We supply a toy distributor that sells through chain stores, and they want a small indoor flying saucer for next season: a caged toy quadcopter that a child steers with bare hands, no remote. You toss it up, it hovers, and it moves away from a hand that comes within about 100 mm from the side or from below. Plan on 100,000 a year. The stores reopen the contract every year and look hard at returns, so it has to survive ordinary living-room crashes.

It should sit in a child's palm: no more than 135 mm across and 55 mm high over everything, and under 50 g ready to fly. Six minutes in the air per charge. The child must be able to change an empty battery for a full one in seconds, without tools, and never handle a bare cell. The battery charges on the USB lead we already ship. Its plug has two flat blades, 0.5 x 0.8 mm, 2.0 mm apart, in a three-way body, so the battery has to take that. Kids will catch it in flight, so keep fingers away from the propellers. A one-metre fall onto a hard floor shouldn't ground it, and bumping the ceiling mustn't switch it off. The distributor wants a mirror-silver cage.

We're a plastics moulder with an assembly room. Our toolroom builds moulds that simply open and shut, with no side slides, and final assembly is done by hand at benches with ordinary drivers and irons.

## Design

**What has to leave the ground**

Six minutes of hover and 50 g set the size of everything, so I start with the lift. I specify 37 g, but the pieces as I size them add up to about 41 g, and I size the lift for 41. Four rotors then carry 10.3 g each, or 0.10 N.

One pair of large contra-rotating rotors would hover on less power. Two 110 mm rotors on one axis sweep 9,500 mm², against 4,490 mm² for four of 37.8 mm. But such a pair only climbs and turns. To move away from a hand it needs a tilting mechanism, and that breaks in a crash. Four fixed rotors steer by speed alone, so I take four.

Larger propellers don't fit. With 50 mm ones and the same gaps the motors move out to 41.6 mm, and the cage grows to about 148 mm against the 135 allowed. At 37.8 mm the motors stand on a radius of 33 mm. Neighbouring blades pass 8.9 mm apart, and about 4 mm is left to the nearest screw boss. Rotors on one diagonal turn one way and those on the other diagonal turn the opposite way, so a torque difference turns the toy.

Each rotor needs about 0.41 mN m at 34,000 rpm to hover and 0.69 at 44,000 rpm flat out. These are estimates for the first samples to confirm. Lift goes with speed squared, so 43,400 rpm on a 3.7 V cell gives (43.4/34)² = 1.6 times the weight. A brushed coreless motor, 7 x 16 mm, is rated at 0.7 mN m, and the board limits it to 1.0. A brushless motor would outlast it but needs six switches each, 24 against 4. The brushed motor's life has yet to be run out on samples. The propeller presses 4 mm onto the 0.8 mm shaft, with no gears. The motor's two sintered bushes guide the shaft, and the upper one takes the thrust, 0.17 N at most.

In hover the toy draws about 2.6 A, or 2.6 x 3.7 = 9.6 W. A 300 mAh pouch lasts 0.3/2.6 h = 6.9 minutes, so six minutes uses 87% of it.

**A pack that a child can change**

A battery door over a loose pouch would put soft foil into a child's hands. So the pouch lives in a hard ABS case that slides into a bay in the body. It lies flat: on its edge the 19 mm wide, 7 mm thick pouch would add 12 mm to a height of 48, which breaks the 55 mm limit. The pack carries the socket for the charging lead, and two brass blades of the lead's own size stand at the closed end of the bay. The same socket serves flight and charging.

Two tongues in the case's floor carry bumps that drop into a notch in the bay. They rise at 30 degrees going in and hold at 40 coming out; I estimate 4 to 7 N to free them. The grip stands 0.8 mm below the body for a thumbnail.

A bay closed above and below would call for a side slide. I leave the roof as two straps and put a window in the floor under each, so the mould reaches the straps through the windows. The straps also carry the control board's posts.

**One frame for landings, motors and mirror finish**

The lower frame is one ABS moulding: body, bay, arms, motor pods, feet, and a shallow bowl of rods out to a 115 mm rim. ABS takes vacuum metallising well, which gives the mirror. A straight pull sets the shape. Most walls lean by 0.6 to 1 degree, and the mould parts along the middle of the rods, which are 1.3 to 1.4 mm thick so that they fill.

Landings decide the arms. The foot stands under the motor, 15.8 mm out from the body's wall. An arm of 2 x 3.4 mm alone would see 30 x 15.8/3.9 = 120 MPa under 30 N, far past ABS. A 1.3 mm web under it makes the root about 9.3 mm deep, and the same load gives 30 x 15.8/18.7 = 25 MPa there.

Each motor pushes into a pod whose bore has draft, so four straight ribs grip the can, 0.04 mm tight across. A finger of the canopy lies 0.2 mm above each can, to stop a crash from shaking it out.

The upper cage is a second metallised ABS moulding, a dome of 1.0 to 1.2 mm ribs in an eight-pointed star. The two rims stand 4 mm apart with the blades behind that gap, too narrow for a finger. Four hooks clip the dome on, cones at the screw bosses centre it, and four screws from below hold it.

**Seeing a hand**

Fixed eyes all round would need four side emitters and four detectors. I use two of each and let the toy turn slowly, so the beams sweep the room. The price is that a hand is noticed only when a beam passes it, up to half a turn late; the turning speed still has to be worked out against a hand's approach, or the other pairs added. The emitters sit in black sleeves that narrow the beam, and the detectors look out through the canopy, which is translucent PP for that reason. A third emitter and a 38 kHz receiver look down from two ears, 31 mm apart.

The button lies on top, 0.5 mm below the rim of a dish, where a flat ceiling can't press it. A long plunger carries the push down to a switch on the board.

**Wires, assembly and service**

Motor leads turn in a well under each motor, rise beside the can and run on top of the arm to keyed plugs of 1.25 mm pitch. The emitters and the receiver have their own plugs too, so the frame and the board can be built at separate benches.

Motors and optics go into the frame first. The board follows with the contacts already soldered to it, and takes four screws. Then come the plugs, canopy with button, propellers, upper cage and rim screws, all along the rotor axis but for the motors' plugs, which go in sideways. The pack is built in its open tray and closed with solvent cement. For repair, four screws and the hooks free the dome; then the propellers pull off, the canopy unsnaps and the motors unplug.

**Check against the brief**

The model that follows still lacks the closer mesh, the locking, pin-proof latch and the softer feet asked for below, and all three hold up its release.

- Size: met. 118.9 mm over the screw bosses and 48.1 mm from feet to crown, against 135 and 55.
- Mass: met. 37 g specified, about 41 g by adding up the pieces, against 50.
- Six minutes: to be tested. The sum gives 6.9 minutes at 2.6 A, but only if the cell yields its full 300 mAh at that current. The closer rods asked for below shorten it: hover power goes with weight to the power of 1.5, so 4 g more leaves 6.9/(45/41)^1.5 = 6.0 minutes, with nothing in reserve, so weight must be saved elsewhere or the cell grow.
- Toss and hover: not shown. The controller's program for both has to be worked out and flown.
- Hand at 100 mm: to be tested. I expect an echo of only a few converter steps at that range, so the controller has to average many pulses.
- Battery change and the charging lead's fit: met. The pack comes free after 37 mm of travel, without tools, and its socket takes the 0.5 x 0.8 mm blades at 2.0 mm. The lead's polarity, and that it stops at the cell's 4.2 V, must still be checked. The case keeps fingers off the cell, and but for the latch's slits it is closed over and under the pouch. Even into a slot 0.4 mm wide a pin's point goes about 2 mm deep, and the foil lies only 1.1 mm under the lid's face. The four vent slots, 0.4 mm wide, therefore lie in the lid at the protection board's end, 2.6 mm or more beyond the pouch. They open 4 x 0.4 x 7 = 11 mm² for gas, and heat leaves mostly through the walls; the first packs must show that a failing cell can vent through them and that a sound one stays cool enough. The latch's slits are 1.0 mm wide, so a pin can still get in there, and the new latch must keep it out.
- Fingers: met at the rim, where the gap is 4 mm against a 5.6 mm toy-test finger. Missed elsewhere: between the body and the inner ring the lower cage is open by 15.6 mm, and the dome by about 17 mm inside its star, so a finger pushed in can reach a blade. The thin upper rods can also be bent by a firm finger. Closing the mesh would cost lift and mass. Both cages still need closer, stiffer rods that keep a child's finger off the blades and leave the side emitters and detectors their view; their spacing has to be worked out with a toy-test finger, and mass, lift and flying time summed again.
- One-metre fall: missed if it lands on the bay's open end, else to be tested. The latch holds about 4 N on an 11 g pack, so a stop harder than some 37 times gravity along the slide can throw the pack out. Staying below that takes 1000/37 = 27 mm, which a hard floor doesn't give, so the latch must lock until a thumb frees it. The fall brings 0.041 x 9.81 x 1 = 0.40 J. To keep to the 30 N above, a foot would have to give 0.40/30 m = 13 mm, which the stiff arm doesn't. A square hit on one foot over stone may mark or bend it, so softer feet have to be sized for that blow.
- Ceiling: met by the sunken button.
- Mirror finish and moulds without slides: met.
- Hand assembly: missed for the pressure sensor, whose pads lie underneath, out of an iron's reach. The board must come with it soldered on.

Each motor's resettable fuse holds only about 1.15 A on a warm board, while full thrust takes 1.35 A, so long full throttle could trip it; hover at 0.85 A doesn't. The controller therefore allows full throttle for two seconds in any ten and caps it for the rest at a mean 2.9 V on each motor. In flight that draws 1.0 A and still lifts about 1.2 times the weight. A jammed motor of 0.75 ohm would draw 2.9/0.75 = 3.9 A, so it still runs into the 1.9 A limit that stops the toy. The fuse then carries √(0.2 x 1.35² + 0.8 x 1.0²) = 1.08 A, only 6% under its hold, so if it trips in tests on a warm board, the cap must drop.

design.py (build123d, millimetres) builds the pieces and their assembly, and ends with product, the parts list, where each made piece names the folder of its shop programs. Its other words: bodies: what moves as one, the first standing still; joins: how the copies of a body hold; joints: a tree, each at 0 in the pose drawn; after: joints that move first; holds_by: the pair that keeps a setting, or hand, or load; stops: copies that meet at the end of a range; cables: drawn only; order: each copy with the way it comes from, and how far; show: about six seconds of the product at work; comes_out: pulls right out; limbs: a latch, tab or flap that bends as part of its piece; yearly: how many are made in a year; spec: the ratings, loads, sizes and flows of such a product; drives: what moves each axis; balances: it walks, flies, swims or balances; tolerances: datums, sizes and fits that matter, by piece. Part 1 of 2:

FILE: design.py
"""Caged, hand-controlled toy quadcopter with a slide-in battery pack.

The pieces are drawn in the toy's own frame: z runs along the rotor axes from the underside of the
lower rim, the pack slides out toward -y, and the optics lie on x."""
from math import cos, hypot, pi, radians, sin, sqrt, tan

from build123d import *


DRAFT, FINE_DRAFT, SHUT_DRAFT = 1.0, 0.6, 3.0
WALL = 1.05
LAP = 0.1  # how far a feature runs into the one that carries it
CROSS, DIAGONALS = (0, 90, 180, 270), (45, 135, 225, 315)
UP = (Align.CENTER, Align.CENTER, Align.MIN)

# Rims, hooks and screw bosses
CAGE_R = 57.5
RIM_T, RIM_H, RIM_EDGE, RIM_GAP = 1.2, 3.0, 0.4, 4.0
RIM_R = CAGE_R - RIM_T / 2
UPPER_RIM_Z = RIM_H + RIM_GAP
HOOK_W, HOOK_T, HOOK_R, HOOK_NOSE = 6.0, 0.95, 56.45, 1.25  # HOOK_R: its inner face, at the barb
BARB, CATCH_PLAY, HOOK_GAP, HOOK_SIDE_PLAY = 0.4, 0.2, 0.05, 0.15
HOOK_BAR_W, HOOK_BAR_T = 8.6, 1.35
BOSS_R, BOSS_D, BOSS_MOUTH_Z = 57.5, 3.9, -1.0
SCREW_SEAT_Z, SCREW_WELL_D = -0.3, 2.6
SPIGOT_D, SPIGOT_Z, SPIGOT_TAPER, SPIGOT_PLAY = 2.0, 2.5, 30.0, 0.1  # a cone centres each pair of bosses
WEB_W = 8.0
SCREW_D, SCREW_PITCH, SCREW_HEAD_D, SCREW_HEAD_H = 1.4, 0.45, 2.4, 0.8
RIM_SCREW_L, BOARD_SCREW_L = 6.0, 4.0
PILOT_D, CLEAR_D, PILOT_DEPTH = 1.1, 1.6, 4.2

# Lower cage: a shallow bowl of round rods
BOWL_Z, BOWL_R = -9.0, 170.0
INNER_RING_R, OUTER_RING_R, RING_D = 33.5, 45.8, 1.3
SPOKE_D = 1.4
FORK_W, FORK_Y, FORK_CORNER = 7.0, 21.4, 2.6
FORK_Z, FORK_H = -8.7, 1.7

# Upper cage: a dome with an eight-pointed star
DOME_Z, DOME_R = 22.5, 122.0
STAR_POINTS, STAR_FOOT_ANGLE, STAR_TIP_R, STAR_RIB_D = 8, 4.4, 30.0, 1.0
UPPER_RING_R, UPPER_RING_D, UPPER_SPOKE_D = 46.3, 1.1, 1.2
CROWN_R, CROWN_D, GUARD_RING_R = 8.0, 1.8, 16.5  # the ring stops a finger that misses the button
PAD_D, PAD_H, BIG_PAD_D = 1.5, 1.8, 2.1  # ejector pads

# Body and battery bay
BODY_R, BODY_EDGE = 17.0, 1.2
BODY_Z, BELT_Z, BODY_TOP = -20.5, -8.8, -6.0
FLOOR_Z = -19.4
BAY_W, BAY_REAR, BAY_FRONT, BAY_CORNER = 24.6, -18.0, 17.9, 1.7
TUNNEL_W, TUNNEL_END = 22.2, 16.8
FLOOR_END, END_WALL_Z = 14.7, -19.2
WINDOW_W, WINDOW_Y, WINDOW_L = 23.2, 6.0, 7.3
ROOF_Z, ROOF_TOP, ROOF_L = -8.8, -7.7, 5.8
LEAD_IN, RAMP_H = 30.0, 0.6  # ramps on the roof straps and the pack's nose
INNER_WALL_X, CHEEK_R, CHEEK_CORNER = 12.8, 16.1, 0.7
CHEEK_SLOT_X, CHEEK_SLOT_Y, CHEEK_SLOT_W, CHEEK_SLOT_L = 13.95, 4.8, 1.9, 3.0
WALL_DIP_L = 8.0
SCALLOP_W, SCALLOP_Y, SCALLOP_BLEND = 15.6, -14.5, 2.5
NOTCH_W, NOTCH_Y, NOTCH_EDGE = 8.6, -11.3, 0.2
BRIDGE_Y = -19.3
POST_X, POST_Y, POST_D = 10.8, 5.0, 3.2  # the board's four posts stand against the bay's walls
DOWEL_Y, DOWEL_POST_D, DOWEL_D, DOWEL_HOLE = 4.3, 2.0, 1.1, 1.2
EAR_X, EAR_D, EAR_Z, EAR_ROOT_D = 15.5, 6.8, -21.5, 8.2
EAR_SEAT_Z, RECEIVER_SEAT_Z, ALCOVE_D = -15.3, -13.8, 5.9  # both lenses end inside their ears

# Cradles of the side optics
OPTIC_Z, CRADLE_TOP = -6.0, -5.0
DUCT_D, DUCT_BORE = 5.5, 3.6
CRADLE_D, CRADLE_FROM, CRADLE_TO, APERTURE_D = 7.4, 22.5, 34.2, 4.2
CRADLE_WINDOWS = ((24.3, 25.8, 2.4), (25.7, 28.5, 4.8), (31.0, 32.7, 4.8))  # from, to, width
SIDE_SPOKE_Z, SIDE_SPOKE_DIP = -8.7, 0.3

# Arms, pods and feet
MOTOR_R = 33.0
ARM_W, ARM_Z = 2.0, -9.4
HAUNCH_T, HAUNCH_Z, HAUNCH_END_Z = 1.3, -15.5, -12.0  # a web under each arm takes the landings
LOOP_R, LOOP_L, LOOP_W, LOOP_Z, LOOP_H = 22.1, 4.9, 6.8, -8.3, 1.4
POD_D, POD_Z, POD_BELT_Z, POD_TOP = 9.4, -7.5, -4.6, -1.5
POD_GRIP, RIB_GRIP, CRUSH_RIBS, CRUSH_RIB_W = 0.05, 0.04, (55, 125, 235, 305), 0.8  # straight ribs in the drafted bore grip the can
FLARE_L = 7.0
STRAP_ROWS = ((-7.5, -5.5, 4.75, 4.8, 1.1), (-17.0, -5.3, 4.55, 4.4, 1.1), (-19.8, -4.7, 3.0, 4.0, 1.5), (-21.0, -2.2, 2.2, 3.8, 1.7))  # z, inner, outer, width, corner
FOOT_Z, FOOT_D, FOOT_TAPER, FOOT_HOLE_D, FOOT_HOLE_L = -25.0, 2.9, 4.0, 1.2, 2.5
KEYWAY_W, KEYWAY_R, KEYWAY_CORNER, WELL_Z, LEAD_BEND = 1.2, 4.4, 0.55, -19.1, 1.7  # way of the motor's leads

# Coreless motor 0716
MOTOR_D, MOTOR_L, MOTOR_CAP_L, MOTOR_Z = 7.0, 16.0, 1.5, -17.0
SHAFT_D, SHAFT_L, SHAFT_PLAY = 0.8, 8.0, 0.04

# Propeller
HUB_D, HUB_H, HUB_Z, HUB_BORE, HUB_GRIP = 3.4, 5.0, 3.0, 0.75, 4.0
HUB_BORE_BAND = 0.03  # each way, so that every bore grips its shaft
BLADE_ROWS = ((1.0, 2.0), (2.5, 3.6), (4.5, 5.0), (7.0, 6.0), (10.0, 6.9), (13.0, 7.2), (15.5, 7.0), (17.2, 6.6), (18.2, 5.8), (18.7, 4.6), (18.9, 3.0))  # radius, chord
BLADE_Z, CAMBER = 2.2, 0.04
BLADE_T, BLADE_TAIL_T = 0.8, 0.25
AEROFOIL = ((0.02, 0.55), (0.1, 0.9), (0.3, 1.0), (0.6, 0.95), (0.85, 0.7), (1.0, 0.0))  # share of the chord from the nose, share of the swell
PROP_PITCH, ROOT_SLOPE = 16.0, 0.6  # loads the motor to its rating at full throttle
BLADE_ANGLES = {45: 68, 135: -3, 225: 53, 315: 65}

# Optics: T-1 (3 mm) emitters and a T-1 3/4 (5 mm) receiver
LED_D, LED_FLANGE_D, LED_L = 3.0, 3.8, 5.3
RECEIVER_D, RECEIVER_FLANGE_D, RECEIVER_L = 5.0, 5.8, 8.6
FLANGE_H, LEG_L, LEG_T, LEG_SPAN = 1.0, 4.0, 0.5, 2.5
SLEEVE_D, EAR_SLEEVE_L, SIDE_SLEEVE_L, SIDE_SLEEVE_X = 5.1, 7.0, 8.6, 24.2
GLUE_PLAY, SEAT_PLAY = 0.04, 0.1
BOOT_T = 0.2  # black heat-shrink over each emitter's back
DETECTOR_X, DETECTOR_W, DETECTOR_H, DETECTOR_T = 10.2, 4.4, 5.1, 1.5
DETECTOR_LENS_D, DETECTOR_LENS_Z, DETECTOR_HOLE = 1.6, 3.9, 0.9

# Battery pack; its heights count from the underside of its floor
PACK_Z, PACK_W, PACK_H = -19.35, 21.9, 10.3
PACK_REAR, PACK_FRONT, PACK_EDGE = -21.2, 16.7, 0.7
HEAD_W, HEAD_Y, HEAD_CORNER = 23.6, -18.3, 1.8
GRIP_H, GRIP_PLAY = 1.15, 0.2
LEDGE_H, LEDGE_INSET, HEAD_EDGE = 0.8, 0.7, 0.8  # the grip stands proud, and its front edge takes a thumb or nail
GRIP_RIBS, GRIP_RIB_W, GRIP_RIB_H = ((-19.1, 10.0), (-17.7, 8.4), (-16.3, 6.4)), 0.7, 0.35  # y, length
GATE_Y, GATE_DIMPLE_D = -20.0, 1.0
VENT_X, VENT_Y, VENT_W, VENT_L = (-4.5, 4.5), (12.8, 14.0), 0.4, 7.0  # in the lid, beyond the pouch, so that no pin reaches the foil
SLOT_Y, SLOT_L, SLIT = -9.6, 8.4, 1.0
TONGUE_ROOT, TONGUE_Y = 9.2, (-13.5, -10.7)  # the latch's two tongues lie across the floor
BUMP_H, BUMP_W, BUMP_FLAT, BUMP_HOLD = 0.65, 1.0, 0.05, 40.0  # BUMP_HOLD: the angle of the ramp that holds
LIP_T, LIP_H, LUG_Y = 1.0, 0.5, -19.3  # a lip and two lugs locate the lid, clear of the cell
CELL_L, CELL_W, CELL_T, CELL_EDGE, CELL_Y = 30.0, 19.0, 7.0, 3.0, -5.0  # pouch cell 701930; its room takes one 1 mm longer
TAPE_T, TAPE_L = 0.06, 11.0  # over the tabs, which lie at the grip's end
CELL_PAD_W, CELL_PAD_H, CELL_PAD_T = 13.0, 7.0, 3.0  # foam between the pouch and the protection board, squeezed to 2.1
BED_L, BED_W, BED_T, BED_Y = 15.0, 3.5, 1.5, (-17.0, 2.0)  # foam strips under the pouch, squeezed to 1.1
FOAM_CORNER = 0.5
GUARD_W, GUARD_H, GUARD_T, GUARD_Y = 19.6, 7.5, 1.0, 12.1  # protection board
GUARD_CORNER, GUARD_RIB, GUARD_PLAY = 0.5, 1.0, 0.1
CELL_LEAD_X, CELL_LEAD_Z, CELL_LEAD_HOLE = (-7.9, 7.9), -2.2, 1.0  # on the protection board
POWER_X, POWER_PITCH, POWER_W, POWER_H, POWER_L = 1.0, 2.0, 7.2, 3.2, 2.9  # two poles of 2.0 pitch in a three-way housing
POWER_WINDOW_X, POWER_WINDOW_Y, POWER_PIN_D, POWER_PIN_HOLE = (-1.8, 4.6), (14.3, 15.4), 0.8, 1.0
POWER_Z = PACK_Z + WALL + POWER_H / 2

# Power contacts and their holder, which slides into a slot of the bay's end wall
CONTACT_T, CONTACT_W, CONTACT_TIP_Y, CONTACT_PIN_Y, CONTACT_ARM_Z = 0.5, 0.8, 13.6, 14.0, (-8.0, -6.8)
CONTACT_CORNER, CONTACT_HOLE, CONTACT_GRIP = 0.15, 1.1, 0.04
HOLDER_W, HOLDER_NECK, HOLDER_T, HOLDER_PLAY = 4.8, 3.6, 0.7, 0.05
HOLDER_Z = POWER_Z - CONTACT_W / 2 - HOLDER_T
END_WALL_Y = (TUNNEL_END, BAY_FRONT + (BELT_Z - BODY_Z) * tan(radians(DRAFT)))
GROOVE_Y = (END_WALL_Y[0] - HOLDER_PLAY, END_WALL_Y[1] + HOLDER_PLAY)

# Control board and what stands on it
BOARD_R, BOARD_W, BOARD_T, BOARD_Z = 15.8, 26.8, 0.8, -5.2
BOARD_TOP = BOARD_Z + BOARD_T
PIN_PITCH, PIN_D, PIN_HOLE, PIN_SETBACK, PIN_L = 1.25, 0.35, 0.5, 1.05, 2.0  # sockets of 1.25 pitch
SOCKET_L, SOCKET_H, SOCKET_RIM, SOCKET_WALL, SOCKET_DEPTH = 5.5, 3.4, 3.0, 0.5, 3.0
PLUG_OUT, PLUG_KEY, PLUG_GRIP = 1.0, 0.6, 0.04
MOTOR_SOCKET_R = 8.6  # their backs
OPTIC_SOCKET_R, UPRIGHT_L = 7.2, 4.2  # each optic has an upright socket of its own
OPTIC_SOCKETS = {0: 2, 180: 2, 90: 2, 270: 3}  # angle: poles; right, left and downward emitter, receiver
SWITCH_L, SWITCH_W, SWITCH_H, STEM_D, STEM_H, SWITCH_TRAVEL = 4.2, 2.8, 1.4, 1.6, 0.5, 0.25
BARO_Y, BARO_L, BARO_W, BARO_H = -12.4, 2.5, 2.0, 1.0
FOAM_D, FOAM_HOLE, FOAM_T = 6.6, 3.6, 1.5  # an open-celled ring round the pressure sensor, under a cap

# Canopy and button
CANOPY_T, CANOPY_R = 1.05, 17.25
CANOPY_LINE = ((17.1, -0.1, 2.0), (11.4, 2.8, 4.0), (6.4, 21.7, 1.8))  # radius, height, rounding
DISH_D, DISH_H, DISH_FLARE = 4.4, 1.0, 60.0  # a dish for the fingertip
HOOD_D, HOOD_TOP, KEEPER_W, KEEPER_TO = 8.3, 2.0, 4.6, 28.0  # over ears and side optics; each side detector looks square through a hood's wall
FINGER_Z, FINGER_TO, LEAD_NOTCH_W = -2.0, 26.5, 2.4  # over the arms
FINGERTIP_Z, FINGERTIP_TO = MOTOR_Z + MOTOR_L + CATCH_PLAY, 31.0  # keeps each motor in its pod
LEG_W, LEG_ROOT, LEG_TIP, LEG_OUT, LEG_BARB, LEG_NOSE = 2.4, 1.05, 0.7, 2.3, 0.4, 1.1
GUIDE_Z, BUTTON_D, BUTTON_PLAY, BUTTON_SUNK, BUTTON_COLLAR_D = 12.0, 3.2, 0.2, 0.5, 4.6
BUTTON_FLOAT = 0.5  # under the guide, so that no stack of tolerances holds the switch down
CANOPY_TOP = CANOPY_LINE[-1][1]
BUTTON_Z = BOARD_TOP + SWITCH_H + STEM_H
BUTTON_COLLAR_Z = GUIDE_Z - BUTTON_FLOAT - BUTTON_Z

ROLL = 5.0
POSE = Pos(0, 0, CAGE_R) * Rot(0, -ROLL, 0) * Rot(-90, 0, 0)


def polar(radius, angle):
    return radius * cos(radians(angle)), radius * sin(radians(angle))


def slope(angle):
    return tan(radians(angle))


def turned(angles):
    return [Rot(0, 0, angle) for angle in angles]


def bowl(radius):
    """Height of the lower cage's rods."""
    return BOWL_Z + BOWL_R - sqrt(BOWL_R**2 - radius**2)


def dome(radius):
    """Height of the upper cage's rods."""
    return DOME_Z - DOME_R + sqrt(DOME_R**2 - radius**2)


def rod(points, d):
    """A round rod along the arc through three points."""
    with BuildPart() as part:
        with BuildLine() as path:
            ThreePointArc(*points)
        along = path.line % 0
        with BuildSketch(Plane(path.line @ 0, x_dir=along.cross(Vector(0, 0, 1)).cross(along), z_dir=along)):
            Circle(d / 2)
        sweep(path=path.line)
    return part.part


def rib(start, end, surface, d):
    """A rod that is straight in plan and follows the bowl or the dome."""
    middle = ((start[0] + end[0]) / 2, (start[1] + end[1]) / 2)
    return rod([(x, y, surface(hypot(x, y))) for x, y in (start, middle, end)], d)


def ring(radius, z, d):
    with BuildPart() as part:
        with BuildSketch(Plane.XZ):
            with Locations(Location((radius, z), 90)):
                Circle(d / 2)
        revolve(axis=Axis.Z)
    return part.part


def rim(z):
    with BuildPart() as part:
        with BuildSketch(Plane.XZ):
            with Locations((RIM_R, z + RIM_H / 2)):
                RectangleRounded(RIM_T, RIM_H, RIM_EDGE)
        revolve(axis=Axis.Z)
    return part.part


def block(x, y, z):
    """A box between pairs of coordinates."""
    return Solid.make_box(x[1] - x[0], y[1] - y[0], z[1] - z[0], Plane((x[0], y[0], z[0])))


def peg(d, z0, z1, draft=0.0, at=(0, 0)):
    """A round peg, d across at z0, that widens upward by its draft."""
    base = Plane((*at, z0))
    if not draft:
        return Solid.make_cylinder(d / 2, z1 - z0, base)
    return Solid.make_cone(d / 2, d / 2 + (z1 - z0) * slope(draft), z1 - z0, base)


def drafted(x, y, z, x_draft, y_draft, corner=0.0):
    """A block with the plan x, y at its foot; its sides lean outward by their drafts."""
    with BuildPart() as part:
        for level in z:
            with BuildSketch(Plane.XY.offset(level)):
                rise = level - z[0]
                size = x[1] - x[0] + 2 * rise * slope(x_draft), y[1] - y[0] + 2 * rise * slope(y_draft)
                with Locations((sum(x) / 2, sum(y) / 2)):
                    RectangleRounded(*size, corner) if corner else Rectangle(*size)
        loft(ruled=True)
    return part.part


def both(width, middle=0.0):
    return middle - width / 2, middle + width / 2


def side_prism(points, width):
    """An outline in x and z, drawn out to both sides."""
    with BuildPart() as part:
        with BuildSketch(Plane.XZ):
            with BuildLine():
                Polyline(*points, close=True)
            make_face()
        extrude(amount=width / 2, both=True)
    return part.part


def cross_prism(points, width):
    """An outline in y and z, drawn out to both sides."""
    with BuildPart() as part:
        with BuildSketch(Plane.YZ):
            with BuildLine():
                Polyline(*points, close=True)
            make_face()
        extrude(amount=width / 2, both=True)
    return part.part


def trough(width, x, axis_z, top):
    """A round-bottomed bar along x, with upright sides."""
    with BuildPart() as part:
        with BuildSketch(Plane.YZ.offset(x[0])):
            with BuildLine():
                Polyline((-width / 2, axis_z), (-width / 2, top), (width / 2, top), (width / 2, axis_z))
                ThreePointArc((width / 2, axis_z), (0, axis_z - width / 2), (-width / 2, axis_z))
            make_face()
        extrude(amount=x[1] - x[0], dir=(1, 0, 0))
    return part.part


def rounded_below(solid, radius):
    return solid.fillet(radius, solid.faces().sort_by(Axis.Z)[0].edges())


# ---------------------------------------------------------------- lower frame


POSTS = [(x, y) for x in (-POST_X, POST_X) for y in (-POST_Y, POST_Y)]
DOWELS = [(0, -DOWEL_Y), (0, DOWEL_Y)]
RAMP_L = RAMP_H / slope(LEAD_IN)
BUMP_FRONT = SLOT_Y - SLIT / 2
BUMP_CREST = BUMP_FRONT - BUMP_H / slope(LEAD_IN) - BUMP_FLAT
BUMP_BACK = BUMP_CREST - BUMP_H / slope(BUMP_HOLD)
BUMP_SPAN = SLIT + 2 * BUMP_W


def bay_windows(width=WINDOW_W, x_draft=-DRAFT, top=ROOF_Z):
    """The two openings in the floor, through which the roof straps are moulded."""
    return [drafted(both(width), both(WINDOW_L, y), (BODY_Z - LAP, top), x_draft, -SHUT_DRAFT) for y in (-WINDOW_Y, WINDOW_Y)]


def cheek_pockets():
    """The room between the bay and the round wall on the +x side, with a deeper slot each side of the ear."""
    with BuildPart() as part:
        with BuildSketch(Plane.XY.offset(BODY_TOP)) as plan:
            Circle(CHEEK_R)
            split(bisect_by=Plane.YZ.offset(INNER_WALL_X))
            fillet(plan.vertices(), CHEEK_CORNER)
        extrude(amount=BODY_TOP - EAR_SEAT_Z, dir=(0, 0, -1), taper=FINE_DRAFT)
        for y in both(2 * CHEEK_SLOT_Y):
            add(drafted(both(CHEEK_SLOT_W, CHEEK_SLOT_X), both(CHEEK_SLOT_L, y), (FLOOR_Z, EAR_SEAT_Z), FINE_DRAFT, FINE_DRAFT, CHEEK_SLOT_W / 2 - LAP))
    return part.part


def scallop(z0, z1, inset=0.0, width=SCALLOP_W + 2 * SCALLOP_BLEND):
    """The cut-out in the floor, blended into the floor's rear edge; inset, it is the pack's grip."""
    edge, rise = HEAD_Y + GRIP_PLAY, SCALLOP_Y - HEAD_Y
    radius = (SCALLOP_W**2 / 4 + rise**2) / (2 * rise)
    with BuildPart() as part:
        with BuildSketch(Plane.XY.offset(z0)) as plan:
            with Locations((0, SCALLOP_Y - radius)):
                Circle(radius - inset)
            with Locations((0, edge - inset)):
                Rectangle(width, 4 * radius, align=(Align.CENTER, Align.MAX))
            fillet(plan.vertices().filter_by_position(Axis.X, -SCALLOP_W / 2, SCALLOP_W / 2).filter_by_position(Axis.Y, edge - inset - LAP, edge - inset + LAP), SCALLOP_BLEND + inset)
            with Locations((0, PACK_REAR + HEAD_CORNER)):
                Rectangle(2 * width, 4 * radius, align=(Align.CENTER, Align.MAX), mode=Mode.SUBTRACT)
        extrude(amount=z1 - z0, dir=(0, 0, 1))
    return part.part


def roof_strap(y):
    """Its rear edge is a ramp that turns the pack's nose down."""
    rear, front = both(ROOF_L, y)
    return cross_prism([(rear, ROOF_Z + RAMP_H), (rear + RAMP_L, ROOF_Z), (front, ROOF_Z), (front, ROOF_TOP), (rear, ROOF_TOP)], WINDOW_W + 2 * LAP)


def body():
    """The round body with the battery bay, its ears and the board's posts."""
    flare = (BELT_Z - BODY_Z) * slope(DRAFT)
    with BuildPart() as part:
        add(rounded_below(peg(2 * BODY_R, BODY_Z, BELT_Z, DRAFT), BODY_EDGE))
        bay = drafted(both(BAY_W), (BAY_REAR, BAY_FRONT), (BODY_Z, BELT_Z), DRAFT, DRAFT).solid()
        add(bay.fillet(BODY_EDGE, bay.faces().sort_by(Axis.Z)[0].edges().filter_by(Axis.Y)))
        add(peg(2 * (BODY_R + flare), BELT_Z, BODY_TOP))
        add(block(both(BAY_W + 2 * flare), (BRIDGE_Y, BAY_FRONT + flare), (BELT_Z, BODY_TOP)))
        add(block(both(2 * BODY_R), (FLOOR_END, FORK_Y), (EAR_Z, END_WALL_Z)), mode=Mode.SUBTRACT)
        fillet([e for e in part.edges() if e.center().Y > BAY_FRONT and abs(e.center().X) > BAY_W / 2 - LAP], BAY_CORNER)
        with Locations(*turned((0, 180))):
            add(Solid.make_cone(EAR_D / 2, EAR_ROOT_D / 2, EAR_SEAT_Z - EAR_Z, Plane((EAR_X, 0, EAR_Z))))
            add(peg(EAR_ROOT_D, EAR_SEAT_Z, BODY_TOP, DRAFT, (EAR_X, 0)))
        # An upright land on the end wall fills the grooves of the contacts' holder
        add(block(both(HOLDER_W + 2 * LAP), END_WALL_Y, (END_WALL_Z, BELT_Z)))

        # The tunnel for the pack, open at the rear under a bridge
        tunnel = drafted(both(TUNNEL_W), (BAY_REAR, TUNNEL_END), (FLOOR_Z, BODY_TOP + LAP), FINE_DRAFT, FINE_DRAFT, BAY_CORNER - WALL)
        add([tunnel, drafted(both(TUNNEL_W), (BRIDGE_Y, BAY_REAR + 1), (FLOOR_Z, BELT_Z), FINE_DRAFT, 0)], mode=Mode.SUBTRACT)
        add(bay_windows(), mode=Mode.SUBTRACT)
        add(scallop(EAR_Z, FLOOR_Z + LAP), mode=Mode.SUBTRACT)

        # The notch in which the pack's bumps lie, against a bevel of their own slope
        with BuildSketch(Plane.XY.offset(BODY_Z)) as notch:
            with Locations((0, NOTCH_Y + 1)):
                SlotOverall(NOTCH_W, 2)
        extrude(notch.sketch, amount=FLOOR_Z - BODY_Z, mode=Mode.SUBTRACT)
        with BuildSketch(Plane.XY.offset(BODY_Z)):
            with Locations((0, NOTCH_Y + 1)):
                SlotOverall(NOTCH_W + 2 * NOTCH_EDGE, 2 + 2 * NOTCH_EDGE)
        extrude(amount=NOTCH_EDGE, taper=45, mode=Mode.SUBTRACT)
        start = BUMP_BACK - HOLDER_PLAY
        add(cross_prism([(start, PACK_Z), (NOTCH_Y + LAP, PACK_Z - (NOTCH_Y + LAP - start) * slope(BUMP_HOLD)), (NOTCH_Y + LAP, PACK_Z)], BUMP_SPAN + SLIT), mode=Mode.SUBTRACT)

        # Cored cheeks and the seats of the downward optics
        with Locations(*turned((0, 180))):
            add(cheek_pockets(), mode=Mode.SUBTRACT)
            add(peg(ALCOVE_D, EAR_SEAT_Z, BODY_TOP, FINE_DRAFT, (EAR_X, 0)), mode=Mode.SUBTRACT)
        add(peg(EAR_D, EAR_SEAT_Z, RECEIVER_SEAT_Z, -FINE_DRAFT, (-EAR_X, 0)))
        for x, seat in ((EAR_X, EAR_SEAT_Z), (-EAR_X, RECEIVER_SEAT_Z)):
            add(peg(SLEEVE_D + GLUE_PLAY - 2 * (EAR_SEAT_Z - EAR_Z) * slope(FINE_DRAFT), EAR_Z, seat, FINE_DRAFT, (x, 0)), mode=Mode.SUBTRACT)
            add(peg(SLEEVE_D + 0.3, EAR_Z, EAR_Z + 0.3, -45, (x, 0)), mode=Mode.SUBTRACT)

        # The bay's walls dip under the board's parts
        add(block(both(2 * INNER_WALL_X + 3 * LAP), both(WALL_DIP_L), (ROOF_TOP, BODY_TOP)), mode=Mode.SUBTRACT)

        # Roof straps over the windows, with the board's posts and dowels
        add([roof_strap(y) for y in (-WINDOW_Y, WINDOW_Y)])
        for place in POSTS:
            add(peg(POST_D, ROOF_TOP, BOARD_Z, -DRAFT, place))
            add([peg(PILOT_D, ROOF_Z, BOARD_Z, at=place), peg(PILOT_D, BOARD_Z - 0.2, BOARD_Z, 45, place)], mode=Mode.SUBTRACT)
        for place in DOWELS:
            add([peg(DOWEL_POST_D, ROOF_TOP, BOARD_Z, -DRAFT, place), peg(DOWEL_D, BOARD_Z, BOARD_TOP, at=place), peg(DOWEL_D, BOARD_TOP, BOARD_TOP + 0.4, -LEAD_IN, place)])
    return part.part


def crush_rib(inset=0.0):
    """A rib in a pod's bore, about the motor's axis."""
    return drafted(((MOTOR_D - RIB_GRIP) / 2 + inset, POD_D / 2), both(CRUSH_RIB_W - 2 * inset), (MOTOR_Z - 2 * inset, POD_TOP), 0, -FINE_DRAFT)


def pod_room():
    """What the mould's pin leaves free in a pod: the motor's seat and the way of its leads."""
    inner, floor = MOTOR_R - KEYWAY_R, MOTOR_R + 0.5
    with BuildPart() as part:
        with BuildSketch(Plane.XZ) as way:
            with BuildLine():
                Polyline((floor, WELL_Z), (floor, POD_TOP), (LOOP_R, POD_TOP), (LOOP_R, BODY_TOP), (inner, BODY_TOP), (inner + 2 * LAP, WELL_Z), close=True)
            make_face()
            fillet(way.vertices().filter_by_position(Axis.X, inner - LAP, inner + 3 * LAP), LEAD_BEND - 0.3)
        extrude(amount=KEYWAY_W, both=True)
        add(drafted((LOOP_R, floor), both(KEYWAY_W), (WELL_Z, POD_TOP), 0, FINE_DRAFT), mode=Mode.INTERSECT)
        fillet([e for e in part.edges() if abs(e.center().Y) > LAP and LOOP_R + LAP < e.center().X < floor - LAP and e.center().Z < POD_TOP - LAP], KEYWAY_CORNER)
        with BuildPart(mode=Mode.PRIVATE) as bore:
            add(peg(MOTOR_D - POD_GRIP, MOTOR_Z, POD_TOP, FINE_DRAFT))
            with Locations(*turned(CRUSH_RIBS)):
                add(crush_rib(), mode=Mode.SUBTRACT)
            add(peg(MOTOR_D - RIB_GRIP, POD_TOP - 0.6, POD_TOP, 30))
        with Locations((MOTOR_R, 0)):
            add(bore.part)
    return part.part


def haunch():
    """The web under an arm: deepest at the body, with a round edge."""
    with BuildPart() as part:
        for x, z in ((BODY_R - 0.4, HAUNCH_Z), (MOTOR_R - KEYWAY_R - 0.3, HAUNCH_END_Z)):
            with BuildSketch(Plane.YZ.offset(x)):
                half, top = HAUNCH_T / 2, ARM_Z + ARM_W / 2
                lean = (top - z) * slope(DRAFT)
                with BuildLine():
                    Polyline((-half, z + half), (-half - lean, top), (half + lean, top), (half, z + half))
                    ThreePointArc((half, z + half), (0, z), (-half, z + half))
                make_face()
        loft(ruled=True)
    return part.part


def arm():
    """One diagonal along +x: arm, haunch, loop for the canopy's legs, pod, strap, foot, spoke and screw boss."""
    with BuildPart() as part:
        with BuildSketch(Plane.XY.offset(POD_Z)):
            _, inner, outer, width, corner = STRAP_ROWS[0]
            with Locations((MOTOR_R, 0)):
                Circle(POD_D / 2)
                Polygon((-FLARE_L, ARM_W / 2 - LAP), (-FLARE_L, LAP - ARM_W / 2), polar(POD_D / 2 - LAP, -125), polar(POD_D / 2 - LAP, 125), align=None)
            with Locations((MOTOR_R + (inner + outer) / 2, 0)):
                RectangleRounded(outer - inner, width, corner)
        extrude(amount=POD_BELT_Z - POD_Z)
        add(peg(POD_D, POD_BELT_Z, POD_TOP, -DRAFT, (MOTOR_R, 0)))
        for z, inner, outer, width, corner in STRAP_ROWS:
            with BuildSketch(Plane.XY.offset(z)):
                with Locations((MOTOR_R + (inner + outer) / 2, 0)):
                    RectangleRounded(outer - inner, width, corner)
        loft(ruled=True)
        add(rounded_below(peg(FOOT_D, FOOT_Z, STRAP_ROWS[-1][0], FOOT_TAPER, (MOTOR_R, 0)), 0.4))
        add(peg(FOOT_HOLE_D, FOOT_Z, FOOT_Z + FOOT_HOLE_L, -DRAFT, (MOTOR_R, 0)), mode=Mode.SUBTRACT)

        add(trough(ARM_W, (BODY_R - 0.3, MOTOR_R - KEYWAY_R), ARM_Z + ARM_W / 2, BODY_TOP))
        add(haunch())
        with BuildSketch(Plane.XY.offset(LOOP_Z)):
            with Locations((LOOP_R, 0)):
                RectangleRounded(LOOP_L, LOOP_W, 1.0)
                RectangleRounded(LOOP_L - 2 * WALL, LOOP_W - 2 * WALL, 0.15, mode=Mode.SUBTRACT)
        extrude(amount=LOOP_H)
        add(rib((MOTOR_R + POD_D / 2 - 0.6, 0), (BOSS_R - BOSS_D / 2 + 0.4, 0), bowl, SPOKE_D))
        add(peg(BOSS_D, BOSS_MOUTH_Z, RIM_H, at=(BOSS_R, 0)))
    return part.part


def cradle_room():
    """The seat of a side optic, the duct for its leads, and its aperture."""
    top = CRADLE_TOP + 1
    with BuildPart() as part:
        add(trough(SLEEVE_D + GLUE_PLAY, (SIDE_SLEEVE_X - SEAT_PLAY, SIDE_SLEEVE_X + SIDE_SLEEVE_L + SEAT_PLAY), OPTIC_Z, top))
        add(trough(LED_FLANGE_D + 2 * (BOOT_T + SEAT_PLAY), (SIDE_SLEEVE_X - FLANGE_H - BOOT_T - SEAT_PLAY, SIDE_SLEEVE_X), OPTIC_Z, top))
        add(trough(DUCT_BORE, (EAR_X, SIDE_SLEEVE_X), OPTIC_Z, top))
        add(trough(APERTURE_D, (SIDE_SLEEVE_X + SIDE_SLEEVE_L, CRADLE_TO + LAP), OPTIC_Z, top))
    return part.part


def side_spoke_line():
    """The spoke in front of a side optic starts under its aperture."""
    return [(INNER_RING_R, 0, SIDE_SPOKE_Z), (OUTER_RING_R, 0, bowl(OUTER_RING_R) - SIDE_SPOKE_DIP), (HOOK_R - 0.6, 0, bowl(RIM_R))]


def make_lower_frame():
    bar_x = HOOK_R - HOOK_GAP
    with BuildPart() as part:
        # Rim, stepped inward where the upper cage's hooks catch
        add(rim(0))
        with Locations(*turned(CROSS)):
            add(block((bar_x - HOOK_BAR_T, RIM_R), both(HOOK_BAR_W), (0, RIM_H)))
            add(block((bar_x, CAGE_R + 1), both(HOOK_W + 2 * HOOK_SIDE_PLAY), (0, RIM_H)), mode=Mode.SUBTRACT)
        with Locations(*turned(DIAGONALS)):
            add(arm())
        add(body())

        # Cross spokes: one from the bridge, one from the fork, two from the cradles
        with BuildSketch(Plane.XY.offset(FORK_Z)):
            with Locations((0, BAY_FRONT)):
                RectangleRounded(FORK_W, 2 * (FORK_Y - BAY_FRONT), FORK_CORNER)
                RectangleRounded(FORK_W - 2, 2 * (FORK_Y - BAY_FRONT) - 2, FORK_CORNER - 1, mode=Mode.SUBTRACT)
            split(bisect_by=Plane.XZ.offset(-BAY_FRONT), keep=Keep.BOTTOM)
        extrude(amount=FORK_H)
        add(rib((0, FORK_Y - 0.6), (0, bar_x - 0.5), bowl, SPOKE_D))
        add(rib((0, BRIDGE_Y + 0.5), (0, 0.5 - bar_x), bowl, SPOKE_D))
        with Locations(*turned((0, 180))):
            add(trough(DUCT_D, (EAR_X + ALCOVE_D / 2 + 0.2, CRADLE_FROM), OPTIC_Z - LAP, BODY_TOP))
            add(trough(CRADLE_D, (CRADLE_FROM, CRADLE_TO), OPTIC_Z, CRADLE_TOP))
            add(rod(side_spoke_line(), SPOKE_D))
        for radius in (INNER_RING_R, OUTER_RING_R):
            add(ring(radius, bowl(radius), RING_D))

        # Seats of the contacts' holder, the side optics, the motors and the screws
        slot_x, slot_y = both(HOLDER_NECK + 2 * HOLDER_PLAY), (GROOVE_Y[0] - LAP, GROOVE_Y[1] + LAP)
        add([drafted(slot_x, slot_y, (HOLDER_Z - HOLDER_PLAY, BODY_TOP + LAP), FINE_DRAFT, 0), drafted(slot_x, slot_y, (BODY_TOP - 0.8, BODY_TOP + LAP), LEAD_IN, 0)], mode=Mode.SUBTRACT)
        with Locations(*turned((0, 180))):
            add(cradle_room(), mode=Mode.SUBTRACT)
            for start, end, width in CRADLE_WINDOWS:
                add(block((start, end), both(width), (OPTIC_Z - CRADLE_D, OPTIC_Z)), mode=Mode.SUBTRACT)
        with Locations(*turned(DIAGONALS)):
            add(pod_room(), mode=Mode.SUBTRACT)
            add(peg(SCREW_WELL_D, BOSS_MOUTH_Z, SCREW_SEAT_Z, at=(BOSS_R, 0)), mode=Mode.SUBTRACT)
            add(peg(CLEAR_D, SCREW_SEAT_Z, SPIGOT_Z, at=(BOSS_R, 0)), mode=Mode.SUBTRACT)
            add(peg(SPIGOT_D, SPIGOT_Z - SPIGOT_PLAY, RIM_H, SPIGOT_TAPER, (BOSS_R, 0)), mode=Mode.SUBTRACT)
    return part.part


# ---------------------------------------------------------------- upper cage


def hook_back(z):
    """Radius of a hook's inner face."""
    return HOOK_R + (z + CATCH_PLAY) * slope(FINE_DRAFT)


def hook_bounds():
    """The drafted slot in the rim that a hook fills."""
    return drafted((HOOK_R - 3, CAGE_R + 1), both(HOOK_W), (-HOOK_NOSE, UPPER_RIM_Z + RIM_H), 0, FINE_DRAFT)


def hook():
    top, catch = UPPER_RIM_Z + RIM_H, -CATCH_PLAY
    with BuildPart() as part:
        add(side_prism([(hook_back(top), top), (hook_back(top) + HOOK_T, top), (hook_back(-HOOK_NOSE) + HOOK_T, -HOOK_NOSE), (HOOK_R + 0.2, -HOOK_NOSE),
                        (HOOK_R - BARB, catch - 0.25), (HOOK_R - BARB, catch), (HOOK_R, catch)], 2 * HOOK_W))
        add(hook_bounds(), mode=Mode.INTERSECT)
    return part.part


def star_nodes():
    """Where a star rib starts on the rim, and where it crosses the ring and its neighbour."""
    foot, tip = Vector(polar(RIM_R, STAR_FOOT_ANGLE)), Vector(polar(STAR_TIP_R, 360 / STAR_POINTS))
    along, middle = (tip - foot).normalized(), Vector(polar(1, 180 / STAR_POINTS))
    to_ring = -foot.dot(along) - sqrt(foot.dot(along) ** 2 - RIM_R**2 + UPPER_RING_R**2)
    to_cross = -foot.cross(middle).Z / along.cross(middle).Z
    return [(p.X, p.Y) for p in (foot, foot + along * to_ring, foot + along * to_cross, tip)]


def make_upper_cage():
    foot, on_ring, crossing, tip = star_nodes()
    points = turned(k * 360 / STAR_POINTS for k in range(STAR_POINTS))

    def pad(at, d=PAD_D):
        return peg(d, *both(PAD_H + (d - PAD_D) / 2, dome(hypot(*at))), at=at)

    with BuildPart() as part:
        add(rim(UPPER_RIM_Z))
        # Four hooks reach down over the lower rim
        with Locations(*turned(CROSS)):
            add(hook_bounds(), mode=Mode.SUBTRACT)
            add(hook())
        # Four webs with screw bosses stand on it
        with Locations(*turned(DIAGONALS)):
            add(drafted(both(WALL, RIM_R - LAP), both(WEB_W), (RIM_H, UPPER_RIM_Z + RIM_EDGE), FINE_DRAFT, DRAFT))
            add(peg(BOSS_D - 0.8, RIM_H, UPPER_RIM_Z, DRAFT, (BOSS_R, 0)))
            add(peg(BOSS_D - 0.6, UPPER_RIM_Z, UPPER_RIM_Z + RIM_H - RIM_EDGE, at=(BOSS_R, 0)))
            add(peg(SPIGOT_D, SPIGOT_Z, RIM_H, SPIGOT_TAPER, (BOSS_R, 0)))
            add(peg(PILOT_D + 0.04, SPIGOT_Z, SPIGOT_Z + PILOT_DEPTH, -FINE_DRAFT, (BOSS_R, 0)), mode=Mode.SUBTRACT)

        # Rings, star and spokes, with an ejector pad at each knot
        for radius in (UPPER_RING_R, GUARD_RING_R):
            add(ring(radius, dome(radius), UPPER_RING_D))
        add(ring(CROWN_R, dome(CROWN_R), CROWN_D))
        with Locations(*points):
            add([pad(on_ring), pad((on_ring[0], -on_ring[1])), pad(crossing), pad(tip, BIG_PAD_D - 0.3)])
        with Locations(*turned(CROSS)):
            add([pad((UPPER_RING_R, 0), BIG_PAD_D), *[pad(polar(RIM_R - RIM_T + 2 * LAP, side * STAR_FOOT_ANGLE), BIG_PAD_D - 0.3) for side in (1, -1)]])
        for side in (1, -1):
            with Locations(*points):
                add(rib((foot[0], side * foot[1]), (tip[0], side * tip[1]), dome, STAR_RIB_D))
        for angles, end in ((CROSS, UPPER_RING_R), (DIAGONALS, STAR_TIP_R)):
            with Locations(*turned(angles)):
                add(rib((CROWN_R, 0), (end, 0), dome, UPPER_SPOKE_D))
    return part.part


# ---------------------------------------------------------------- rotors


def blade_rise(radius):
    return min(PROP_PITCH / (2 * pi * radius), ROOT_SLOPE)


def blade_height(radius, chord, across, hand):
    """Height of a blade's mean line; across runs from -1 to 1 over the chord."""
    return BLADE_Z + hand * blade_rise(radius) * across * chord / 2 + CAMBER * chord * (1 - across**2)


def propeller(hand):
    """hand is 1 for a propeller that lifts when it turns about +z."""
    swell = BLADE_T - BLADE_TAIL_T
    with BuildPart() as blade:
        for radius, chord in BLADE_ROWS:
            with BuildSketch(Plane.YZ.offset(radius)):
                def point(back, thickness):
                    across = hand * (1 - 2 * back)
                    return across * chord / 2, blade_height(radius, chord, across, hand) + hypot(1, blade_rise(radius)) * thickness / 2

                upper, lower = ([point(back, side * (BLADE_TAIL_T + share * swell)) for back, share in AEROFOIL] for side in (1, -1))
                with BuildLine():
                    Spline(*upper[::-1], point(0, 0), *lower)
                    Line(lower[-1], upper[-1])
                make_face()
        loft()
    with BuildPart() as part:
        Cylinder(HUB_D / 2, HUB_H, align=UP)
        fillet(part.edges().sort_by(Axis.Z)[-1], 1.1)
        with Locations(*turned((0, 180))):
            add(blade.part)
        add([peg(HUB_BORE, 0, HUB_GRIP), peg(HUB_BORE + 0.5, 0, 0.3, -45)], mode=Mode.SUBTRACT)
    return part.part


def make_propeller_a():
    return propeller(1)


def make_propeller_b():
    return propeller(-1)


def make_motor_can():
    with BuildPart() as part:
        add(peg(MOTOR_D, MOTOR_CAP_L, MOTOR_L))
        fillet(part.edges().sort_by(Axis.Z)[-1], 0.4)
        add(peg(SHAFT_D + SHAFT_PLAY, MOTOR_CAP_L, MOTOR_L), mode=Mode.SUBTRACT)  # the two sintered bushes
        add(peg(MOTOR_D - 1, MOTOR_CAP_L + 1.5, MOTOR_L - 1.5), mode=Mode.SUBTRACT)
    return part.part


def make_motor_cap():
    with BuildPart() as part:
        Cylinder(MOTOR_D / 2 - LAP, MOTOR_CAP_L, align=UP)
        chamfer(part.edges().sort_by(Axis.Z)[0], 0.3)
    return part.part


def make_motor_rotor():
    with BuildPart() as part:
        add(peg(SHAFT_D, MOTOR_CAP_L + LAP, MOTOR_L + SHAFT_L))
        chamfer(part.edges().sort_by(Axis.Z)[-1], 0.1)
        add(peg(MOTOR_D - 1.4, MOTOR_CAP_L + 1.6, MOTOR_L - 1.6))  # the winding cup
    return part.part


# ---------------------------------------------------------------- optics


def lamp(d, flange_d, length, legs):
    """A leaded optical part with its flange on z = 0."""
    with BuildPart() as part:
        Cylinder(d / 2, length - d / 2, align=UP)
        with Locations((0, 0, length - d / 2)):
            Sphere(d / 2, 0, 90, align=UP)
        Cylinder(flange_d / 2, FLANGE_H, align=UP)
        add([block(both(LEG_T), both(LEG_T, y), (-LEG_L, 0)) for y in legs])
    return part.part


def make_emitter():
    return lamp(LED_D, LED_FLANGE_D, LED_L, both(LEG_SPAN))


def make_receiver():
    return lamp(RECEIVER_D, RECEIVER_FLANGE_D, RECEIVER_L, (0, *both(LEG_SPAN)))


def make_emitter_boot():
    """Heat-shrink as it lies shrunk over an emitter's flange, back and soldered legs."""
    with BuildPart() as part:
        add(rounded_below(peg(LED_FLANGE_D + 2 * BOOT_T, -BOOT_T, FLANGE_H), BOOT_T))
        with BuildSketch():
            RectangleRounded(LEG_T + 2 * BOOT_T, LEG_SPAN + LEG_T + 2 * BOOT_T, BOOT_T)
        extrude(amount=-LEG_L)
        add(make_emitter(), mode=Mode.SUBTRACT)
    return part.part


def make_side_detector():
    """Stands on z = 0 and looks toward +x."""
    with BuildPart() as part:
        Box(DETECTOR_T, DETECTOR_W, DETECTOR_H, align=UP)
        with Locations(Plane.YZ.offset(DETECTOR_T / 2) * Pos(0, DETECTOR_LENS_Z)):
            Sphere(DETECTOR_LENS_D / 2, 0, 90, align=UP)
        add([block(both(LEG_T), both(LEG_T, y), (-PIN_L, 0)) for y in both(LEG_SPAN)])
    return part.part


def sleeve(length, collar_h):
    """A black tube that narrows an emitter's beam; the emitter is glued into its tail, on z = 0."""
    with BuildPart() as part:
        add(peg(SLEEVE_D, collar_h, length, -FINE_DRAFT))
        chamfer(part.edges().sort_by(Axis.Z)[-1], 0.2)
        if collar_h:
            Cylinder(RECEIVER_FLANGE_D / 2, collar_h, align=UP)
        add(peg(LED_D + 2 * GLUE_PLAY, 0, length, -FINE_DRAFT), mode=Mode.SUBTRACT)
        add(peg(LED_D + 0.3, 0, 0.2, -45), mode=Mode.SUBTRACT)
    return part.part


def make_side_sleeve():
    return sleeve(SIDE_SLEEVE_L, 0)


def make_emitter_sleeve():
    return sleeve(EAR_SLEEVE_L, FLANGE_H)


# ---------------------------------------------------------------- battery pack

TRAY_H = PACK_H - WALL
TRAY_FLARE = TRAY_H * slope(FINE_DRAFT)
ROOM_W = PACK_W - 2 * WALL
ROOM_Y = (PACK_REAR + WALL, PACK_FRONT - TRAY_FLARE - WALL)
GRIP_Z = -GRIP_H - LEDGE_H
POWER_FACE_Y = GUARD_Y + GUARD_T + POWER_L


def vents():
    with BuildPart() as part:
        with BuildSketch(Plane.XY.offset(-LAP)):
            with Locations(*[(x, y) for x in VENT_X for y in VENT_Y]):
                RectangleRounded(VENT_L, VENT_W, 0.15)
        extrude(amount=WALL + 2 * LAP)
    return part.part


def socket_notch():
    """The gap in the tray's front wall in which the pack's socket lies."""
    x, y = both(POWER_W + 2 * SEAT_PLAY, POWER_X), (ROOM_Y[1] - 1, PACK_FRONT + 1)
    return drafted(x, y, (WALL, TRAY_H), FINE_DRAFT, 0) + drafted(x, y, (TRAY_H - RAMP_H, TRAY_H), LEAD_IN, 0)


def lugs(top, play=0.0):
    """The lid's two lugs, or with play their seats in the head's side walls."""
    return [block(both(LIP_T + 2 * play, side * (ROOM_W + LIP_T) / 2), both(LIP_T + 2 * play, LUG_Y), (top - LIP_H - play, top)) for side in (-1, 1)]


def make_pack_tray():
    with BuildPart() as part:
        add(rounded_below(drafted(both(PACK_W), (HEAD_Y - 1, PACK_FRONT - TRAY_FLARE), (0, TRAY_H), FINE_DRAFT, FINE_DRAFT, 1.2).solid(), PACK_EDGE))
        # The head fills the bay's scallop; a ribbed pad stands on it, inside a narrow step
        with BuildPart() as head:
            add(drafted(both(HEAD_W), (PACK_REAR, HEAD_Y - TRAY_FLARE), (GRIP_Z, TRAY_H), FINE_DRAFT, FINE_DRAFT))
            fillet(head.edges().filter_by(lambda e: e.length > TRAY_H and abs(e.center().Z - (GRIP_Z + TRAY_H) / 2) < 1 and e.center().Y < PACK_REAR), HEAD_CORNER)
            fillet(head.faces().sort_by(Axis.Z)[0].edges().sort_by(Axis.Y)[:-1], HEAD_EDGE)
            add(block(both(2 * HEAD_W), (HEAD_Y + GRIP_PLAY - LEDGE_INSET, 0), (GRIP_Z, -GRIP_H)), mode=Mode.SUBTRACT)
        add([scallop(-GRIP_H, LAP, GRIP_PLAY), scallop(GRIP_Z, -GRIP_H, LEDGE_INSET)])
        with BuildSketch(Plane.XY.offset(GRIP_Z)):
            for y, length in GRIP_RIBS:
                with Locations((0, y)):
                    SlotOverall(length, GRIP_RIB_W)
        extrude(amount=-GRIP_RIB_H)
        add(peg(GATE_DIMPLE_D, GRIP_Z, GRIP_Z + 0.2, -30, (0, GATE_Y)), mode=Mode.SUBTRACT)

        add(drafted(both(ROOM_W), ROOM_Y, (WALL, TRAY_H), FINE_DRAFT, FINE_DRAFT, 0.5), mode=Mode.SUBTRACT)
        add(socket_notch(), mode=Mode.SUBTRACT)
        add(block(POWER_WINDOW_X, POWER_WINDOW_Y, (0, WALL)), mode=Mode.SUBTRACT)
        add(lugs(TRAY_H, SEAT_PLAY / 2), mode=Mode.SUBTRACT)

        # The latch: two tongues in the floor, whose bumps drop into the bay's notch; 4 to 7 N push them in or draw them out
        add(cross_prism([(BUMP_BACK, 0), (BUMP_CREST, -BUMP_H), (BUMP_CREST + BUMP_FLAT, -BUMP_H), (BUMP_FRONT, 0)], BUMP_SPAN))
        with BuildSketch(Plane.XY.offset(-BUMP_H)):
            with Locations((0, TONGUE_Y[0] - SLIT / 2), (0, TONGUE_Y[1] + SLIT / 2)):
                RectangleRounded(2 * TONGUE_ROOT, SLIT, 0.4)
            with Locations((0, TONGUE_Y[1])):
                Rectangle(BUMP_SPAN, SLIT, mode=Mode.SUBTRACT)
            with Locations((0, SLOT_Y)):
                RectangleRounded(SLOT_L, SLIT, 0.4)
            with Locations((0, (TONGUE_Y[0] + SLOT_Y) / 2)):
                Rectangle(SLIT, SLOT_Y - TONGUE_Y[0] + SLIT / 2)
        extrude(amount=BUMP_H + WALL, mode=Mode.SUBTRACT)

        # Ribs that make a slot for the protection board, with a lead-in
        for y in (GUARD_Y - GUARD_PLAY - GUARD_RIB / 2, GUARD_Y + GUARD_T + GUARD_PLAY + GUARD_RIB / 2):
            for side in (-1, 1):
                add(drafted(both(2 * GUARD_RIB, side * ROOM_W / 2), both(GUARD_RIB, y), (WALL, WALL + GUARD_H), -FINE_DRAFT, -FINE_DRAFT))
        add(drafted(both(ROOM_W + LAP), both(GUARD_T + 2 * GUARD_PLAY, GUARD_Y + GUARD_T / 2), (WALL + GUARD_H - 0.8, WALL + GUARD_H), 0, LEAD_IN), mode=Mode.SUBTRACT)
    return part.part

def make_pack_lid():
    """The lid's underside is on z = 0; its lip and lugs find the tray, and its tab shuts the gap over the socket."""
    lip_w, lip_y = ROOM_W - GLUE_PLAY, (GUARD_Y - GUARD_PLAY - GUARD_RIB, ROOM_Y[1] - GLUE_PLAY / 2)
    with BuildPart() as part:
        with BuildSketch() as plan:
            with Locations((0, (PACK_REAR + HEAD_Y - TRAY_FLARE) / 2)):
                Rectangle(HEAD_W + 2 * TRAY_FLARE, HEAD_Y - PACK_REAR + TRAY_FLARE)
            with Locations((0, (HEAD_Y + PACK_FRONT) / 2)):
                Rectangle(PACK_W + 2 * TRAY_FLARE, PACK_FRONT - HEAD_Y)
            fillet(plan.vertices().group_by(Axis.Y)[0], HEAD_CORNER)
            fillet(plan.vertices().group_by(Axis.Y)[-1], 1.2)
        extrude(amount=WALL)
        chamfer(part.faces().sort_by(Axis.Z)[-1].edges(), 0.2)
        add(cross_prism([(PACK_FRONT - RAMP_L, WALL), (PACK_FRONT, WALL - RAMP_H), (PACK_FRONT, WALL)], HEAD_W), mode=Mode.SUBTRACT)
        with BuildSketch():
            with Locations((0, sum(lip_y) / 2)):
                RectangleRounded(lip_w, lip_y[1] - lip_y[0], 0.6)
            with Locations((0, sum(lip_y) / 2 - LIP_T)):
                Rectangle(lip_w - 2 * LIP_T, lip_y[1] - lip_y[0], mode=Mode.SUBTRACT)
        extrude(amount=-LIP_H)
        add(lugs(0))
        add(drafted(both(POWER_W - LAP, POWER_X), (POWER_FACE_Y - WALL - LAP, POWER_FACE_Y - LAP), (WALL + POWER_H + 2 * SEAT_PLAY - TRAY_H, 0), FINE_DRAFT, FINE_DRAFT))
        add(vents(), mode=Mode.SUBTRACT)
        # A notch clears the holder of the power contacts
        add(block(both(HOLDER_W + 4 * SEAT_PLAY), (POWER_FACE_Y - LAP / 2, PACK_FRONT), (-LIP_H - 4, WALL)), mode=Mode.SUBTRACT)
    return part.part


def pouch(grow, y):
    with BuildPart() as part:
        with BuildSketch(Plane.XZ.offset(-y[0])):
            RectangleRounded(CELL_W + 2 * grow, CELL_T + 2 * grow, CELL_EDGE + grow)
        extrude(amount=y[1] - y[0], dir=(0, 1, 0))
    return part.part


def make_cell():
    with BuildPart() as part:
        add(pouch(0, both(CELL_L)))
        fillet(part.faces().sort_by(Axis.Y)[-1].edges(), 0.8)
    return part.part


def make_cell_tape():
    with BuildPart() as part:
        add(pouch(TAPE_T, (-CELL_L / 2 - TAPE_T, TAPE_L - CELL_L / 2)))
        add(pouch(0, both(CELL_L)), mode=Mode.SUBTRACT)
    return part.part


def foam(length, width, thickness):
    """Drawn as cut, before it is squeezed."""
    with BuildPart() as part:
        with BuildSketch():
            RectangleRounded(length, width, FOAM_CORNER)
        extrude(amount=thickness)
    return part.part


def make_cell_pad():
    return foam(CELL_PAD_W, CELL_PAD_H, CELL_PAD_T)


def make_cell_bed():
    return foam(BED_L, BED_W, BED_T)


POWER_PINS = both(POWER_PITCH)
GUARD_SOCKET_Y = (GUARD_H - POWER_H) / 2  # the board's y points down in the pack


def make_protection_board():
    with BuildPart() as part:
        with BuildSketch():
            RectangleRounded(GUARD_W, GUARD_H, GUARD_CORNER)
            with Locations(*[(x, GUARD_SOCKET_Y) for x in POWER_PINS]):
                Circle(POWER_PIN_HOLE / 2, mode=Mode.SUBTRACT)
            with Locations(*[(x, -CELL_LEAD_Z) for x in CELL_LEAD_X]):
                Circle(CELL_LEAD_HOLE / 2, mode=Mode.SUBTRACT)
        extrude(amount=GUARD_T)
    return part.part


def make_pack_socket():
    """Stands on the protection board, its mouth toward +z."""
    with BuildPart() as part:
        with Locations((POWER_X, 0)):
            Box(POWER_W, POWER_H, POWER_L, align=UP)
        for x in POWER_PINS:
            add(peg(POWER_PIN_D, -GUARD_T - 0.4, 0, at=(x, 0)))
            add(block(both(CONTACT_T, x), both(CONTACT_W + 2 * LAP), (0.3, POWER_L)), mode=Mode.SUBTRACT)
            add(drafted(both(CONTACT_T, x), both(CONTACT_W + 2 * LAP), (POWER_L - 0.5, POWER_L), 45, 45), mode=Mode.SUBTRACT)
    return part.part


# ---------------------------------------------------------------- control board


def contact_outline():
    """Blade, leg, arm and solder pin, as (y, z) in the toy."""
    (low, high), (front, back), (under, over) = both(CONTACT_W, POWER_Z), GROOVE_Y, CONTACT_ARM_Z
    pin, tip = both(CONTACT_W, CONTACT_PIN_Y), BOARD_TOP + 0.8
    return [(CONTACT_TIP_Y, low + 0.2), (CONTACT_TIP_Y + 0.5, low), (back, low), (back, over), (pin[1], over), (pin[1], tip), (pin[0], tip),
            (pin[0], under), (front, under), (front, high), (CONTACT_TIP_Y + 0.5, high), (CONTACT_TIP_Y, high - 0.2)]


def make_power_contact():
    with BuildPart() as part:
        with BuildSketch() as blank:
            Polygon(*contact_outline(), align=None)
            fillet(blank.vertices(), CONTACT_CORNER)
        extrude(amount=CONTACT_T)
    return part.part


def make_contact_holder():
    """An I-section whose flanges embrace the end wall; a contact is pressed into a channel on each side of its web."""
    front, back = GROOVE_Y[0] - HOLDER_T, GROOVE_Y[1] + HOLDER_T
    under, top, head = CONTACT_ARM_Z[0] - HOLDER_T, CONTACT_ARM_Z[1] + HOLDER_T, both(CONTACT_W + 2 * HOLDER_T, CONTACT_PIN_Y)
    with BuildPart() as part:
        add(cross_prism([(front, HOLDER_Z), (back, HOLDER_Z), (back, top), (head[1], top), (head[1], BOARD_Z), (head[0], BOARD_Z), (head[0], under), (front, under)], HOLDER_W))
        for side in (-1, 1):
            outer = both(HOLDER_W, side * (HOLDER_NECK + HOLDER_W) / 2)
            add([block(outer, GROOVE_Y, (HOLDER_Z, top)), drafted(outer, GROOVE_Y, (HOLDER_Z + 0.4, HOLDER_Z), 0, -LEAD_IN)], mode=Mode.SUBTRACT)
            with BuildSketch(Plane.YZ.offset(side * (POWER_PITCH - CONTACT_T) / 2)) as channel:
                Polygon(*contact_outline(), align=None)
                fillet(channel.vertices(), CONTACT_CORNER)
                offset(amount=-CONTACT_GRIP / 2)
            extrude(amount=HOLDER_W, dir=(side, 0, 0), mode=Mode.SUBTRACT)
    return part.part


# Each socket's angle, the radius of its pins, and its poles
SOCKETS = [(angle, MOTOR_SOCKET_R + PIN_SETBACK, 2) for angle in DIAGONALS] + [(angle, OPTIC_SOCKET_R, poles) for angle, poles in OPTIC_SOCKETS.items()]


def pole_offsets(poles):
    return [(k - (poles - 1) / 2) * PIN_PITCH for k in range(poles)]


def socket_width(poles):
    return (poles - 1) * PIN_PITCH + SOCKET_RIM


def make_control_board():
    with BuildPart() as part:
        with BuildSketch():
            Circle(BOARD_R)
            Rectangle(BOARD_W, 3 * BOARD_R, mode=Mode.INTERSECT)
            with Locations(*POSTS):
                Circle(CLEAR_D / 2, mode=Mode.SUBTRACT)
            with Locations(*DOWELS):
                Circle(DOWEL_HOLE / 2, mode=Mode.SUBTRACT)
            with Locations(*[(x, y) for x in (-DETECTOR_X, DETECTOR_X) for y in both(LEG_SPAN)]):
                Circle(DETECTOR_HOLE / 2, mode=Mode.SUBTRACT)
            with Locations(*[(x, CONTACT_PIN_Y) for x in POWER_PINS]):
                Circle(CONTACT_HOLE / 2, mode=Mode.SUBTRACT)
            with Locations(*[Rot(0, 0, angle) * Pos(radius, y) for angle, radius, poles in SOCKETS for y in pole_offsets(poles)]):
                Circle(PIN_HOLE / 2, mode=Mode.SUBTRACT)
        extrude(amount=BOARD_T)
    return part.part


def plug_nose(poles, mouth, end, grip=0.0):
    """The keyed part of a plug, which fills its socket."""
    start = mouth - SOCKET_DEPTH
    return [block((start, end), both(socket_width(poles) - 2 * SOCKET_WALL + grip), (SOCKET_WALL, SOCKET_H - SOCKET_WALL - 0.3)),
            block((start, end), both(PLUG_KEY), (SOCKET_WALL, SOCKET_H - SOCKET_WALL))]


def socket(poles, upright=False):
    """Its back is on x = 0, and its mouth toward +x; the pins leave its side, or the back of an upright one."""
    length = UPRIGHT_L if upright else SOCKET_L
    with BuildPart() as part:
        add(block((0, length), both(socket_width(poles)), (0, SOCKET_H)))
        add(plug_nose(poles, length, length), mode=Mode.SUBTRACT)
        with Locations(Pos(0, 0, SOCKET_H / 2) * Rot(0, 90, 0) if upright else Pos(PIN_SETBACK, 0)):
            add([peg(PIN_D, -PIN_L, 0, at=(0, y)) for y in pole_offsets(poles)])
    return part.part
